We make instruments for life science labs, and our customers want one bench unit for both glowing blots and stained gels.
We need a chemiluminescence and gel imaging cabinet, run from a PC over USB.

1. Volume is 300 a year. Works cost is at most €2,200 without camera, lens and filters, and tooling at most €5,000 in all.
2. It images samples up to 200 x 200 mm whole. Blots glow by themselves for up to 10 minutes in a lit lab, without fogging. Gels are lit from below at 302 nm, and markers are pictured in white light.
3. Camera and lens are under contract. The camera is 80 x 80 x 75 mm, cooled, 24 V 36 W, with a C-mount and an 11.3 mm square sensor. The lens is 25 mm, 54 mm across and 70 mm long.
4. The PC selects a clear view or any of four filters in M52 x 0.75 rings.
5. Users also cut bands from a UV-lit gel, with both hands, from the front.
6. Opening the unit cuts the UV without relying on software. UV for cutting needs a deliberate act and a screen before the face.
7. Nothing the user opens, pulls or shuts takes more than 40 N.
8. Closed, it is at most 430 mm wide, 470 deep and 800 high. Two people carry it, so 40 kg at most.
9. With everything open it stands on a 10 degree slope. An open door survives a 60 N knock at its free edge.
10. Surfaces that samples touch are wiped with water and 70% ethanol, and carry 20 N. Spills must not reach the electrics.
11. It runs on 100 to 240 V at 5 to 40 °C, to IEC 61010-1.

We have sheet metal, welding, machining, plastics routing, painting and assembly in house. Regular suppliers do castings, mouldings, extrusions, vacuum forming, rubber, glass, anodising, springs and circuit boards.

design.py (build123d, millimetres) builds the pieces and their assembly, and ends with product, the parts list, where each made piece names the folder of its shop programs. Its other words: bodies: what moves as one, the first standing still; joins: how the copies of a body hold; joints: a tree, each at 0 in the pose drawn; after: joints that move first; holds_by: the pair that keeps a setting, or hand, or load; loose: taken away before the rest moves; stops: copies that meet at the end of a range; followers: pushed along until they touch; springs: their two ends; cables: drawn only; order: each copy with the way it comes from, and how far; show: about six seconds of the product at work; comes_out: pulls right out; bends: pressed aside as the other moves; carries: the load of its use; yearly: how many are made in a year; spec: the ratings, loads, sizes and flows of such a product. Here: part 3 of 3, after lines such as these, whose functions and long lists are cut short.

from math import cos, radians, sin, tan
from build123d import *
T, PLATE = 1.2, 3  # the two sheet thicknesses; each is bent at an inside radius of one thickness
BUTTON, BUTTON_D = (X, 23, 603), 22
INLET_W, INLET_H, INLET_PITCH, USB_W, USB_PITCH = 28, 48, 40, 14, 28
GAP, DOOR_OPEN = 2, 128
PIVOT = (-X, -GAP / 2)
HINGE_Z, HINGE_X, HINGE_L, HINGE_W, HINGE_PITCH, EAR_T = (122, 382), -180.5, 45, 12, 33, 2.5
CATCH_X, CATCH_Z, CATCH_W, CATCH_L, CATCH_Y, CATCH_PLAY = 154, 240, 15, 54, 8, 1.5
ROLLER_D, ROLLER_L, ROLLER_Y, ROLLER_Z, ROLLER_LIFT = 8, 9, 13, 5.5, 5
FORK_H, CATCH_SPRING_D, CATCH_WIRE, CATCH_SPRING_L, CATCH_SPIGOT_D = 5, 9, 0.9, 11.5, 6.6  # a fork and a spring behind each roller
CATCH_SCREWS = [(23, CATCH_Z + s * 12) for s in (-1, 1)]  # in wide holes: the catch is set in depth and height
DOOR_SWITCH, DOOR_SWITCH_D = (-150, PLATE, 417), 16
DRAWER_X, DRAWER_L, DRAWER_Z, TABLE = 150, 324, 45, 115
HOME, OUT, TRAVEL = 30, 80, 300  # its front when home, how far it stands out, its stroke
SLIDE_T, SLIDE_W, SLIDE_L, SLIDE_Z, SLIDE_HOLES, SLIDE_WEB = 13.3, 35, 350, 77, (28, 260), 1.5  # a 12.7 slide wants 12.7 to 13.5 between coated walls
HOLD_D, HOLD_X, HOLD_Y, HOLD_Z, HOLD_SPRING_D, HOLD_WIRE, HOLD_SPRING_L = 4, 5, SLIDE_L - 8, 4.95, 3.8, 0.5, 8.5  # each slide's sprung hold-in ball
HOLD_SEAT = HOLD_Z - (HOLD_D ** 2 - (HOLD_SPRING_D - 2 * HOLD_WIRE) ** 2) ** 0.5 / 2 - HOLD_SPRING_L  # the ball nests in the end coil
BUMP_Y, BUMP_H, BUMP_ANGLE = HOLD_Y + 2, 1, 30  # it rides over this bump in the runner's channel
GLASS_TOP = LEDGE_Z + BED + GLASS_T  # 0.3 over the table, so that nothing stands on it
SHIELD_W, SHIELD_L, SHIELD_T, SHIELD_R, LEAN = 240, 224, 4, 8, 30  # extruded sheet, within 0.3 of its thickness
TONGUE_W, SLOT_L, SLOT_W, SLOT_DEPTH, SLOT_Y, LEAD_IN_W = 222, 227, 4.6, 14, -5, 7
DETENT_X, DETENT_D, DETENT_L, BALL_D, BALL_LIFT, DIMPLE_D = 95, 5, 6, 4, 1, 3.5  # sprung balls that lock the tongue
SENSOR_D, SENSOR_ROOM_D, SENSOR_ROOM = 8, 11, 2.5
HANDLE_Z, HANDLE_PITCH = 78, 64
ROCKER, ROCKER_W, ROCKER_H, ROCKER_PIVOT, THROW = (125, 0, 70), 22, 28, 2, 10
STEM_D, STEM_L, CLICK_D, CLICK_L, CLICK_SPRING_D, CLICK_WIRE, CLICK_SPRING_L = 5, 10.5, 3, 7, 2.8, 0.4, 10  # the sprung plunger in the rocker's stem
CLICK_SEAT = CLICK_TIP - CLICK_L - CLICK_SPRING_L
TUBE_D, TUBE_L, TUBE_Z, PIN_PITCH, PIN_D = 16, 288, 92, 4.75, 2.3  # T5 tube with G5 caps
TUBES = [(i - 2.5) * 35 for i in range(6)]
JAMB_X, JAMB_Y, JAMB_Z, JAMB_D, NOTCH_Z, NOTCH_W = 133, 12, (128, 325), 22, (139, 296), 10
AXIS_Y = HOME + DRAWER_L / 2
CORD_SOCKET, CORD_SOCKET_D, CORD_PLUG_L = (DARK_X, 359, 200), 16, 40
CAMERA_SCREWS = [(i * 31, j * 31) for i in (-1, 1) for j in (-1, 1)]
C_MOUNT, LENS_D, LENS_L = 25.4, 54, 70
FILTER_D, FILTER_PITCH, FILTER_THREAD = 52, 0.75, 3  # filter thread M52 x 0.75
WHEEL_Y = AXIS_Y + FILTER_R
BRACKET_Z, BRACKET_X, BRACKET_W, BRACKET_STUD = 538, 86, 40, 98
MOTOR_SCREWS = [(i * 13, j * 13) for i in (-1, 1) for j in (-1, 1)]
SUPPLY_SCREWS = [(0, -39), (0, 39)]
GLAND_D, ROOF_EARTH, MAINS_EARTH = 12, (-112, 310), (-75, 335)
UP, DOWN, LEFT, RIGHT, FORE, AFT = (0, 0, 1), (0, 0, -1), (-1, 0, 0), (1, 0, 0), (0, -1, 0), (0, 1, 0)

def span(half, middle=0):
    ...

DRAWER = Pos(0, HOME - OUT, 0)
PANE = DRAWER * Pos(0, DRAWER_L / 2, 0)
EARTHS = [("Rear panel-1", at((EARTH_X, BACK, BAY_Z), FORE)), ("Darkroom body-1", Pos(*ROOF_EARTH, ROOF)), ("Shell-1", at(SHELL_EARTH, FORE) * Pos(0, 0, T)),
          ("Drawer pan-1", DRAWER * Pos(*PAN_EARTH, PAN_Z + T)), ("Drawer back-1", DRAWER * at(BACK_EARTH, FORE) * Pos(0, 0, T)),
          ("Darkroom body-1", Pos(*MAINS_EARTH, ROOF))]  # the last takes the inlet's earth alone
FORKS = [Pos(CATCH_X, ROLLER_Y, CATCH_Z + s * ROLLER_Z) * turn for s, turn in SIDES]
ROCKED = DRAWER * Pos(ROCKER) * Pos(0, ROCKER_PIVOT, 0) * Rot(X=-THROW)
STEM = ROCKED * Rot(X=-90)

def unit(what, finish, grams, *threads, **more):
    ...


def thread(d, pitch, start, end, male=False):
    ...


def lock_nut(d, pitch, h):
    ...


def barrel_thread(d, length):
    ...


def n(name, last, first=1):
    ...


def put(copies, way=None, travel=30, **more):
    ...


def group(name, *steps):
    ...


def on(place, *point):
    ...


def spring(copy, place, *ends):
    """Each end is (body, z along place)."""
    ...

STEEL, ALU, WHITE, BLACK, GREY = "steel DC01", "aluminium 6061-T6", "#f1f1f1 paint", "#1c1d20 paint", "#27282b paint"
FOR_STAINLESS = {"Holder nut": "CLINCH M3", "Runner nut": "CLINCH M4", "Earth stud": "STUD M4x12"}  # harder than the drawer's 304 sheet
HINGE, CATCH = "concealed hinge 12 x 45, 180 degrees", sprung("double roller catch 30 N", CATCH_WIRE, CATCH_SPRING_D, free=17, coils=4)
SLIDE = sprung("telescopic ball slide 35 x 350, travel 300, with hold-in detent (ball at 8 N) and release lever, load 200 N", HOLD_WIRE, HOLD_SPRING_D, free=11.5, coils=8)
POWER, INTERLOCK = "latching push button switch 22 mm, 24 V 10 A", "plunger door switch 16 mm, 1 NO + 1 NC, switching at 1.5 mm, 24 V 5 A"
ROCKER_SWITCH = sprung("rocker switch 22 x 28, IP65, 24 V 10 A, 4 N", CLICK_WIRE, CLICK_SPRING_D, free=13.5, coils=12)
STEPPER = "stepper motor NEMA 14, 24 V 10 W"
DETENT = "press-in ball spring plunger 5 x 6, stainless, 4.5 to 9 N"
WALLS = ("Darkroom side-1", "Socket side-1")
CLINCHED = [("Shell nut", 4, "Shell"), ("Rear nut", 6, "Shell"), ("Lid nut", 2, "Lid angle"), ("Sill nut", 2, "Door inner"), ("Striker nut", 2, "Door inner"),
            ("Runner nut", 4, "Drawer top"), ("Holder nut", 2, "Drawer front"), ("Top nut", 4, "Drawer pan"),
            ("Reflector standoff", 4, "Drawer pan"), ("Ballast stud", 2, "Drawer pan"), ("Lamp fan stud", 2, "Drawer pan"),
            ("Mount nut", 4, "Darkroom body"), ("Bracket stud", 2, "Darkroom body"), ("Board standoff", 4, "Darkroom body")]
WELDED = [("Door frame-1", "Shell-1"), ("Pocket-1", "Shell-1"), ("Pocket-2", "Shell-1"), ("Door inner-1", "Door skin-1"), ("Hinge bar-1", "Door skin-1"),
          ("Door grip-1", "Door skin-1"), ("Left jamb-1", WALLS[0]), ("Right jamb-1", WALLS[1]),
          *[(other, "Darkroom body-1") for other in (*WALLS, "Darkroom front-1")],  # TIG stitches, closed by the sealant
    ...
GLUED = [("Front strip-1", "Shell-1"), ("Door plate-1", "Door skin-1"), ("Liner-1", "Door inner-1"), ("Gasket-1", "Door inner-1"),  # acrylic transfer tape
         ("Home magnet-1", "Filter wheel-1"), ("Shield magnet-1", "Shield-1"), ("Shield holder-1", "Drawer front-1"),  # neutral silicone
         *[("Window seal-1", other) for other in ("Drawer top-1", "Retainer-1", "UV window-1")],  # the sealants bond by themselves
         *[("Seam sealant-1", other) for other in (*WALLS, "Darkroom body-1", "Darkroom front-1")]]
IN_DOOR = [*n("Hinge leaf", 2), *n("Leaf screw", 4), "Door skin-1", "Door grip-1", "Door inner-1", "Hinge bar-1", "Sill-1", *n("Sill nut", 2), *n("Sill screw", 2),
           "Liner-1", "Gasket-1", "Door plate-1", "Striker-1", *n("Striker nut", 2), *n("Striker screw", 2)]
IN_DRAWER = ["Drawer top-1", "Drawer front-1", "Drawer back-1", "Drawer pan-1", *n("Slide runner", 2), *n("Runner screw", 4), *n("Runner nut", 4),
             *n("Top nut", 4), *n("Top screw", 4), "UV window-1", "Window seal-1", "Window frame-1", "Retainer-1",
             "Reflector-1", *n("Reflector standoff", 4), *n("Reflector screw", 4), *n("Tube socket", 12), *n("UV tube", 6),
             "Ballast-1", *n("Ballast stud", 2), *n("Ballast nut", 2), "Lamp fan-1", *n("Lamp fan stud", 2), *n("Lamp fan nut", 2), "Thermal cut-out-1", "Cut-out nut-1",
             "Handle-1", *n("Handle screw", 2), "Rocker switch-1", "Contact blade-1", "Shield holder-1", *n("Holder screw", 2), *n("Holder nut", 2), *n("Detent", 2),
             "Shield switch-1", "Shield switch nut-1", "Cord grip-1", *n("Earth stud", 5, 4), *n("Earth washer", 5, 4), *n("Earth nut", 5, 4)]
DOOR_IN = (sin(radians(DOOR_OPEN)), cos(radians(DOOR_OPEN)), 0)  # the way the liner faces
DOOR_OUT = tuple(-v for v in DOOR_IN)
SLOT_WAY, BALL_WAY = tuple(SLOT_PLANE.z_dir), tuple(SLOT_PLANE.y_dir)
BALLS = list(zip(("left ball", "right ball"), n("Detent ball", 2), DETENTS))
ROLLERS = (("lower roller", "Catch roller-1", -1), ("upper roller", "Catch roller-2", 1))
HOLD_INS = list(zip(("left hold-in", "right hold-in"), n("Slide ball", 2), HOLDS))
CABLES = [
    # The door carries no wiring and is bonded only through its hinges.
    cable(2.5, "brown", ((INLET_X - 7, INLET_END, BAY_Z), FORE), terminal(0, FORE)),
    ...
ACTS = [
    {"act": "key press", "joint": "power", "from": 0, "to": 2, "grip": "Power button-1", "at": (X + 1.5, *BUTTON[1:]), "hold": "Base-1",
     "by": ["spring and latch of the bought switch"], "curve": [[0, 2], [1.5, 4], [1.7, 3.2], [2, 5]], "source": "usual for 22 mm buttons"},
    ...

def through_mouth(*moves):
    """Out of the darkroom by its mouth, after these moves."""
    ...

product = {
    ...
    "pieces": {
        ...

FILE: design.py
        **{name: {"bought": size, "material": "hardened stainless steel A286", "finish": "stainless steel"} for name, size in FOR_STAINLESS.items()},
        "Hinge screw": {"bought": "ISO10642 M3x10", "finish": "stainless steel"}, "Leaf screw": {"bought": "ISO10642 M3x6", "finish": "stainless steel"},
        "Catch washer": unit("wide washer ISO 7093 M3", "blackened steel", 0.3), "Floor washer": unit("bonded sealing washer M4 x 12", "stainless steel", 0.7),
        "Mount spacer": unit("spacer 8 x 4.3 x 2", "aluminium", 0.2),
        "Lid stud": unit("slotted shoulder screw M4, shoulder 6 x 1.5", "zinc steel", 2, thread(4, 0.7, (0, 0, 0), (0, 0, 5), True)),
        "Detent": unit(DETENT, "stainless steel", 0.5), "Detent ball": unit(DETENT, "stainless steel", 0.3),
        "Window seal": unit("black neutral silicone sealant", "black rubber", 6, material="silicone"),
        "Seam sealant": unit("black polyurethane seam sealant", "black rubber", 35, material="rubber"),
        "Earth washer": unit("toothed lock washer DIN 6798 M4", "zinc steel", 0.2),  # the wires' ring terminals are left out
        "Gasket": unit("self-adhesive light seal 7 x 8 of semi-closed-cell EPDM foam, 110 kg/m3, 3 kPa, joined to a ring", "black foam", 9, material="foam"),
        "Foot": unit("rubber foot 26 x 12 with steel washer", "black rubber", 8),
        "Hinge body": unit(HINGE, BLACK, 25), "Hinge leaf": unit(HINGE, BLACK, 25),
        "Catch": unit(CATCH, "blackened steel", 25, *[thread(3, 0.5, (JAMB_X + T - CATCH_X, y, z - CATCH_Z), (JAMB_X + T - CATCH_X + 8, y, z - CATCH_Z))
                                                     for y, z in CATCH_SCREWS]),
        "Catch roller": unit(CATCH, "dark grey plastic", 2), "Striker": unit("striker for double roller catch", "chrome", 6),
        "Catch fork": unit(CATCH, "blackened steel", 1.5), "Catch spring": unit(CATCH, "blackened steel", 0.8, material="spring steel"),
        "Slide rail": unit(SLIDE, "blackened steel", 222), "Slide runner": unit(SLIDE, "blackened steel", 122),
        "Slide ball": unit(SLIDE, "steel", 0.3), "Slide spring": unit(SLIDE, "zinc steel", 0.2, material="spring steel"),
        "Handle": unit("bow handle, 64 centres", BLACK, 20, *[thread(4, 0.7, (x, 0, 0), (x, -6, 0)) for x in span(HANDLE_PITCH / 2)], material="aluminium"),
        "Power switch": unit(POWER, "stainless steel", 30, barrel_thread(BUTTON_D, 14)), "Power button": unit(POWER, "stainless steel", 4),
        "Door switch": unit(INTERLOCK, "stainless steel", 15, barrel_thread(DOOR_SWITCH_D, 12)), "Door switch plunger": unit(INTERLOCK, "stainless steel", 3),
        "Shield switch": unit("reed switch M8 with sealing ring, 24 V 0.5 A", "stainless steel", 6, barrel_thread(SENSOR_D, 12)),
        "Rocker switch": unit(ROCKER_SWITCH, "#8c1015 plastic", 10, material="PA6"), "Rocker": unit(ROCKER_SWITCH, "#d8141e plastic", 2, material="PC"),
        "Rocker plunger": unit(ROCKER_SWITCH, "white plastic", 0.1, material="PA6"), "Contact blade": unit(ROCKER_SWITCH, "brass", 0.3),
        "Rocker spring": unit(ROCKER_SWITCH, "zinc steel", 0.1, material="spring steel"),
        "Home sensor": unit("Hall sensor M8, 5 V", "stainless steel", 6, barrel_thread(SENSOR_D, 14)),
        "Power switch nut": lock_nut(BUTTON_D, 1, 3), "Door switch nut": lock_nut(DOOR_SWITCH_D, 1, 3), "Gland nut": lock_nut(GLAND_D, 1.5, 4),
        "Cord socket": unit("7-pin circular panel socket M16, 5 A", "chrome", 8, thread(CORD_SOCKET_D, 1, (0, 0, -7), (0, 0, 0), True),
                            thread(CORD_SOCKET_D, 1, (0, 0, 1.5), (0, 0, 7.5), True)), "Cord socket nut": lock_nut(CORD_SOCKET_D, 1, 3),
        "Cord plug": unit("7-pin circular plug M16 with cord clamp, 5 A", "chrome", 14, thread(CORD_SOCKET_D, 1, (0, 0, 2), (0, 0, 7.5))),
        "Shield switch nut": lock_nut(SENSOR_D, 1, 2.5), "Home sensor nut": lock_nut(SENSOR_D, 1, 2.5),
        "Gland": {"bought": "GLAND M12", "finish": "black plastic"},
        "Cord grip": unit("right-angle strain relief bushing for 7 mm cord", "black plastic", 3, material="PA6"),
        "UV window": unit("UV-pass filter glass 220 x 220 x 3", "#120a1c plastic", 380, material="glass"),
        "UV tube": unit("UV fluorescent lamp T5 G5 302 nm 8 W", "white", 28, material="glass"),
        "Tube socket": unit("G5 twist lamp holder, snap-in", "white plastic", 4, material="PC"),
        "Ballast": unit("electronic ballast 24 V for 6 x 8 W", "aluminium", 280),
        "Lamp fan": unit("fan 60 x 15, 24 V 1 W", "black plastic", 35, material="PBT-GF30"),
        "Thermal cut-out": unit("bimetal thermal cut-out KSD301 with M4 stud, opens at 60 C, 24 V 10 A", "black plastic", 5, thread(4, 0.7, (0, 0, 0), (0, 0, 6), True)),
        "LED bar": unit("white LED bar lamp 170 mm, 24 V 3 W", "white", 50),
        "Camera": unit("cooled CCD camera 9 MP, C-mount, USB, 24 V 36 W", "black anodised", 750, thread(C_MOUNT, 0.794, (0, 0, 0), (0, 0, 4)),
                       *[thread(3, 0.5, (*q, 0), (*q, 8)) for q in CAMERA_SCREWS]),
        "Lens": unit("motorised lens 25 mm f/0.95, C-mount", "black anodised", 350, thread(C_MOUNT, 0.794, (0, 0, 0), (0, 0, 3.8), True)),
        "Emission filter": unit("emission filter 590 nm in a screw ring M52x0.75", "#d9741a clear", 20, thread(FILTER_D, FILTER_PITCH, (0, 0, 0), (0, 0, FILTER_THREAD), True)),
        "Motor": unit(STEPPER, "blackened steel", 170, *[thread(3, 0.5, (*q, 0), (*q, 5)) for q in MOTOR_SCREWS]), "Motor shaft": unit(STEPPER, "steel", 6),
        "Power supply": unit("enclosed power supply 100-240 V to 24 V 150 W", "aluminium", 480, *[thread(3, 0.5, (*q, 0), (*q, 4)) for q in SUPPLY_SCREWS]),
        "Fan": unit("fan 80 x 25, 24 V 2 W", "black plastic", 80, material="PBT-GF30"),
        "Mains inlet": unit("IEC C14 mains inlet with switch and fuse T3.15A, 250 V", "black plastic", 40),
        "USB socket": unit("USB B panel socket with lead", "black plastic", 25, *[thread(3, 0.5, (x, 0, 0), (x, -7, 0)) for x in span(USB_PITCH / 2)]),
    },
    "bodies": {
        "cabinet": ["Base-1"], "door": IN_DOOR, "drawer": IN_DRAWER, "shield": ["Shield-1", "Shield magnet-1"], "tray": ["Blot tray-1"],
        "rocker": ["Rocker-1", "Rocker spring-1"], "rocker plunger": ["Rocker plunger-1"],
        "wheel": ["Filter wheel-1", "Wheel hub-1", "Motor shaft-1", "Set screw-1", *n("Hub screw", 3), "Emission filter-1", "Home magnet-1"],
        "power button": ["Power button-1"], "door plunger": ["Door switch plunger-1"],
        **{name: [copy, fork] for (name, copy, _), fork in zip(ROLLERS, n("Catch fork", 2))},
        **{name: [copy] for name, copy, _ in (*BALLS, *HOLD_INS)}},
    "joins": [
        *[[*pair, "weld"] for pair in WELDED], *[[*pair, "glue"] for pair in GLUED],
        *[[copy, f"{sheet}-1", "press"] for name, count, sheet in CLINCHED for copy in n(name, count)],
        *[[f"{name}-{i + 1}", WALLS[i // 2], "press"] for name in ("LED standoff", "Rail nut") for i in range(4)],
        *[[stud, sheet, "press"] for stud, (sheet, _) in zip(n("Earth stud", 6), EARTHS)],
        *[[copy, "Shield holder-1", "press"] for copy in n("Detent", 2)],
        *[[copy, "Lid-1", "press"] for copy in n("Lid insert", 4)],  # knurled and melted in
        ["Rocker switch-1", "Drawer front-1", "snap"], ["Cord grip-1", "Drawer back-1", "snap"],
        *[[copy, "Reflector-1", "snap"] for copy in n("Tube socket", 12)]],
    "joints": [
        {"name": "door", "type": "hinge", "on": "cabinet", "moves": "door", "at": (*PIVOT, HINGE_Z[0]), "axis": UP, "range": [DOOR_OPEN - 180, DOOR_OPEN],
         "after": {"drawer": -OUT}, "holds_by": "hand"},
        {"name": "drawer", "type": "slide", "on": "cabinet", "moves": "drawer", "at": (DRAWER_X + 6, AXIS_Y, SLIDE_Z), "axis": FORE, "range": [-OUT, TRAVEL - OUT],
         "comes_out": True},  # by the slides' levers, with the cord unplugged
        {"name": "shield", "type": "slide", "on": "drawer", "moves": "shield", "at": on(DRAWER, 0, SLOT_Y, TABLE), "axis": SLOT_WAY, "range": [0, 20], "loose": True,
         "after": {"drawer": TRAVEL - OUT}},
        {"name": "tray", "type": "slide", "on": "drawer", "moves": "tray", "at": on(PANE, 0, 0, GLASS_TOP), "axis": UP, "range": [0, 30], "loose": True},
        {"name": "wheel", "type": "hinge", "on": "cabinet", "moves": "wheel", "at": (0, WHEEL_Y, BRACKET_Z), "axis": UP,
         "holds_by": ["Motor shaft-1", "Motor-1"]},  # the stepper's holding torque
        {"name": "rocker", "type": "hinge", "on": "drawer", "moves": "rocker", "at": on(ROCKED, 0, 0, 0), "axis": RIGHT, "range": [0, 2 * THROW],
         "holds_by": ["Rocker plunger-1", "Contact blade-1"]},
        {"name": "rocker plunger", "type": "slide", "on": "rocker", "moves": "rocker plunger", "at": on(STEM, 0, 0, STEM_L), "axis": tuple(-Plane(STEM).z_dir), "range": [0, 1]},
        {"name": "power", "type": "slide", "on": "cabinet", "moves": "power button", "at": BUTTON, "axis": LEFT, "range": [0, 2]},
        {"name": "door switch", "type": "slide", "on": "cabinet", "moves": "door plunger", "at": DOOR_SWITCH, "axis": AFT, "range": [0, 2.5]},
        *[{"name": name, "type": "slide", "on": "cabinet", "moves": name, "at": (CATCH_X, ROLLER_Y, CATCH_Z + s * ROLLER_Z), "axis": (0, 0, s), "range": [0, ROLLER_LIFT]}
          for name, copy, s in ROLLERS],
        *[{"name": name, "type": "slide", "on": "drawer", "moves": name, "at": on(DRAWER * place, 0, 0, 0), "axis": BALL_WAY, "range": [0, BALL_LIFT + 0.2]}
          for name, copy, place in BALLS],
        *[{"name": name, "type": "slide", "on": "cabinet", "moves": name, "at": on(place, 0, 0, HOLD_Z), "axis": tuple(-Plane(place).z_dir), "range": [0, BUMP_H + 0.2]}
          for name, copy, place in HOLD_INS]],
    "stops": [{"joint": "door", "at": DOOR_OPEN, "between": ["Striker-1", "Catch-1"]},
              {"joint": "door", "at": DOOR_OPEN - 180, "between": ["Hinge leaf-1", "Hinge body-1"]},
              *[{"joint": "drawer", "at": end, "between": ["Slide runner-1", "Slide rail-1"]} for end in (-OUT, TRAVEL - OUT)],
              *[{"joint": "rocker", "at": end, "between": ["Rocker-1", "Rocker switch-1"]} for end in (0, 2 * THROW)]],
    "bends": [["Gasket-1", "Darkroom front-1"]],
    "followers": [{"joint": "door switch", "between": ["Door switch plunger-1", "Liner-1"], "toward": -1},
                  *[{"joint": name, "between": [copy, "Striker-1"], "toward": -1} for name, copy, s in ROLLERS],
                  *[{"joint": name, "between": [copy, "Shield-1"], "toward": -1} for name, copy, place in BALLS],
                  *[{"joint": name, "between": [copy, runner], "toward": -1} for (name, copy, _), runner in zip(HOLD_INS, n("Slide runner", 2))],
                  {"joint": "rocker plunger", "between": ["Rocker plunger-1", "Contact blade-1"], "toward": -1}],
    "springs": [*[spring(copy, place, (name, FORK_H), ("cabinet", FORK_H + CATCH_SPRING_L)) for copy, place, (name, *_) in zip(n("Catch spring", 2), FORKS, ROLLERS)],
                *[spring(copy, place, ("cabinet", HOLD_SEAT), (name, HOLD_SEAT + HOLD_SPRING_L)) for copy, (name, _, place) in zip(n("Slide spring", 2), HOLD_INS)],
                spring("Rocker spring-1", STEM, ("rocker", CLICK_SEAT), ("rocker plunger", CLICK_SEAT + CLICK_SPRING_L))],
    "cables": CABLES,
    "order": [
        put("Darkroom body-1"), put(n("Mount nut", 4) + n("Board standoff", 4) + ["Earth stud-2", "Earth stud-6"], **through_mouth((0, 0, -280))), put(n("Bracket stud", 2), UP),
        group("left side", put(WALLS[0]), put(n("LED standoff", 2) + n("Rail nut", 2), LEFT), put("Left jamb-1", RIGHT), put(n("Hinge rib", 2), LEFT)), put("@left side", LEFT, 60),
        group("right side", put(WALLS[1]), put(n("LED standoff", 4, 3) + n("Rail nut", 4, 3), RIGHT), put("Right jamb-1", LEFT)), put("@right side", RIGHT, 60),
        group("front", put("Darkroom front-1"), put(n("Hinge plate", 2), AFT)), put("@front", FORE), put("Seam sealant-1", in_place="poured"),
        group("base", put("Base-1"), put(n("Foot", 4), DOWN), put(n("Foot screw", 4), DOWN)), put("@base", DOWN),
        put(n("Floor washer", 4), **through_mouth((0, 0, 100))), put(n("Floor screw", 4), **through_mouth((0, 0, 100))),  # tightened once the hinges are in
        put(["Catch-1", *n("Catch roller", 2), *n("Catch fork", 2), *n("Catch spring", 2)], **through_mouth((0, 40, 0), (-100, 0, 0))),
        put(n("Catch washer", 2), **through_mouth((-100, 0, 0))), put(n("Catch screw", 2), **through_mouth((-100, 0, 0))),  # set once the door hangs
        put(["LED bar-1"], **through_mouth((100, 0, 0))), put(n("LED screw", 2), **through_mouth((100, 0, 0))),
        put(["LED bar-2"], **through_mouth((-100, 0, 0))), put(n("LED screw", 4, 3), **through_mouth((-100, 0, 0))),
        put(n("Gland", 6), UP), put(n("Gland nut", 6), **through_mouth((0, 0, -250), (-50, 0, 0))),
        put("Cord socket-1", **through_mouth((-100, 0, 0))), put("Cord socket nut-1", RIGHT),
        put(["Slide rail-1", "Slide ball-1", "Slide spring-1"], **through_mouth((60, 0, 0))), put(n("Rail screw", 2), **through_mouth((60, 0, 0))),
        put(["Slide rail-2", "Slide ball-2", "Slide spring-2"], **through_mouth((-60, 0, 0))), put(n("Rail screw", 4, 3), **through_mouth((-60, 0, 0))),
        put(["Earth washer-2", "Earth washer-6"], UP), put(["Earth nut-2", "Earth nut-6"], UP),
        put("Power supply-1", UP), put(n("Supply screw", 2), **through_mouth((0, 0, -280))), put("Controller-1", UP), put(n("Board screw", 4), UP),
        group("camera", put("Camera mount-1"), put("Camera-1", UP), put(n("Camera screw", 4), DOWN), put("Lens-1", DOWN)),
        put("Camera pad-1", UP), put(n("Mount spacer", 4), UP), put("@camera", UP, 90), put(n("Mount screw", 4), UP, 90),
        group("wheel", put("Filter wheel-1"), put(["Home magnet-1", "Wheel hub-1"], UP), put(n("Hub screw", 3), DOWN)),
        group("wheel drive", put("Wheel bracket-1"), put(["Motor-1", "Motor shaft-1"], UP, 80), put(n("Motor screw", 4), DOWN), put("Home sensor-1", UP, 80),
              put("Home sensor nut-1", DOWN), put("@wheel", DOWN), put("Set screw-1", path=[(20, 0, 0), (0, 100, 0)])),
        put("@wheel drive", **through_mouth((0, 0, -280))), put(n("Bracket nut", 2), **through_mouth((0, 0, -280))),
        put("Emission filter-1", **through_mouth((0, 0, -280))),
        group("lamps", put("Reflector-1"), put(n("Tube socket", 12), UP), put("Thermal cut-out-1", DOWN), put("Cut-out nut-1", UP)),
        group("pan", put("Drawer pan-1"), put([*n("Reflector standoff", 4), *n("Ballast stud", 2), *n("Lamp fan stud", 2), "Earth stud-4"], DOWN),
              put(n("Top nut", 2), RIGHT, 10), put(n("Top nut", 4, 3), LEFT, 10), put(["Earth washer-4", "Ballast-1", "Lamp fan-1"], UP),
              put(["Earth nut-4", *n("Ballast nut", 2), *n("Lamp fan nut", 2)], UP), put("@lamps", UP), put(n("Reflector screw", 4), UP),
              *[put(f"UV tube-{i + 1}", UP, turn={"at": on(PANE, x, 0, TUBE_Z), "axis": AFT, "angle": 90}) for i, x in enumerate(TUBES)]),
        group("drawer front", put("Drawer front-1"), put(n("Holder nut", 2), AFT)), group("drawer back", put("Drawer back-1"), put("Earth stud-5", AFT)),
        group("holder", put("Shield holder-1"), put(["Detent-1", "Detent ball-1"], BALL_WAY), put(["Detent-2", "Detent ball-2"], BALL_WAY)),

        group("drawer", put("Drawer top-1"), put(n("Runner nut", 2), path=[(20, 0, 0), (0, 0, -60)]), put(n("Runner nut", 4, 3), path=[(-20, 0, 0), (0, 0, -60)]),
              put("Window frame-1", DOWN, 80), put("Retainer-1", DOWN, 80), put("@drawer front", FORE), put("@drawer back", AFT),
              put("Window seal-1", in_place="poured"), put("UV window-1", UP),
              put("Earth washer-5", path=[(0, -20, 0), (0, 0, -60)]), put("Earth nut-5", path=[(0, -20, 0), (0, 0, -60)]), put("Cord grip-1", AFT),
              put("Handle-1", FORE), put(n("Handle screw", 2), path=[(0, 20, 0), (0, 0, -60)]),
              put(["Rocker switch-1", "Rocker-1", "Rocker plunger-1", "Rocker spring-1", "Contact blade-1"], FORE, 40),
              put("Shield switch-1", FORE), put("Shield switch nut-1", path=[(0, 25, 0), (0, 0, -80)]), put("@holder", FORE), put(n("Holder screw", 2), FORE),
              put("@pan", DOWN, 70), put(n("Top screw", 2), LEFT), put(n("Top screw", 4, 3), RIGHT),
              put("Slide runner-1", LEFT), put(n("Runner screw", 2), LEFT), put("Slide runner-2", RIGHT), put(n("Runner screw", 4, 3), RIGHT)),
        group("shell", put("Shell-1"), put(n("Shell nut", 4), path=[(0, 0, 10)]), put(n("Rear nut", 6), FORE, 10), put("Earth stud-3", AFT),
              put("Door frame-1", path=[(0, 0, -10), (0, -60, 0)]),
              put("Pocket-1", path=[(60, 0, 0), (0, 0, 300)]), put("Pocket-2", path=[(-60, 0, 0), (0, 0, 300)]), put("Front strip-1", FORE),
              put("Earth washer-3", FORE), put("Earth nut-3", FORE),
              put(["Power switch-1", "Power button-1"], RIGHT, 40), put("Power switch nut-1", path=[(-60, 0, 0), (0, 0, 150)])),
        put("@shell", UP, 700), put(n("Shell screw", 4), DOWN),
        put(["Door switch-1", "Door switch plunger-1"], FORE, 70), put("Door switch nut-1", **through_mouth((0, 50, 0), (60, 0, -150))),
        put(["Hinge body-1", "Hinge leaf-1"], FORE), put(["Hinge body-2", "Hinge leaf-2"], FORE), put(n("Hinge screw", 4), FORE),
        group("skin", put("Door skin-1"), put(["Hinge bar-1", "Door grip-1"], DOOR_IN, 40)),
        group("door", put("Door inner-1"), put(n("Striker nut", 2), DOOR_OUT), put(n("Sill nut", 2), UP, 10), put("@skin", DOOR_OUT, 40),
              put("Sill-1", DOWN), put(n("Sill screw", 2), DOWN), put("Liner-1", DOOR_IN), put(["Gasket-1", "Striker-1"], DOOR_IN), put(n("Striker screw", 2), DOOR_IN),
              put("Door plate-1", DOOR_OUT)),
        put("@door", DOOR_OUT, 40), put(n("Leaf screw", 4), DOOR_IN, 15),
        group("rear", put("Rear panel-1"), put("Earth stud-1", AFT), put("Earth washer-1", FORE), put(["Earth nut-1", "Fan-1", "USB socket-1"], FORE),
              put("Mains inlet-1", AFT, 40), put(n("Fan screw", 4) + n("Inlet screw", 2) + n("USB screw", 2), AFT), put(n("Inlet nut", 2), FORE, 40)),
        put("@rear", AFT, 40), put(n("Rear screw", 6), AFT),
        group("lid angle", put("Lid angle-1"), put(n("Lid nut", 2), FORE)),
        group("lid", put("Lid-1"), put(n("Lid insert", 4), DOWN), put(n("Lid stud", 2), DOWN), put("@lid angle", DOWN), put(n("Lid screw", 2), DOWN)),
        put("@lid", path=[(0, -18, 0), (0, 0, 30)]), put(n("Rear screw", 8, 7), AFT),
        put("@drawer", FORE, 400), put("Cord plug-1", **through_mouth((-60, 0, 0))),
        group("shield", put("Shield-1"), put("Shield magnet-1", (0, -cos(radians(LEAN)), sin(radians(LEAN))))),
        put("Blot tray-1", **through_mouth((0, 0, 30))),
        put("@shield", **through_mouth(tuple(20 * v for v in SLOT_WAY)), aside={copy: tuple(BALL_LIFT * v for v in BALL_WAY) for copy in n("Detent ball", 2)})],
    "show": [{"move": {"drawer": TRAVEL - OUT}, "seconds": 1}, {"move": {"rocker": 2 * THROW}, "seconds": 0.3}, {"light": True, "seconds": 0.8},
             {"move": {"rocker": 0}, "seconds": 0.3}, {"move": {"drawer": -OUT, "wheel": -72}, "seconds": 1.3}, {"move": {"door": DOOR_OPEN}, "seconds": 1.5}],
    "carries": [{"on": ["UV window-1"], "newtons": 20}],
    "spec": {"volts": 230, "watts": 150, "grams": 35000, "range_c": [5, 40], "mates": [["Camera-1", "C-mount female"], ["Lens-1", "C-mount male"]],
             "wetted": ["UV window-1", "Blot tray-1", "Window seal-1", "Drawer top-1"], "meets": ["water", "ethanol"], "acts": ACTS},
}
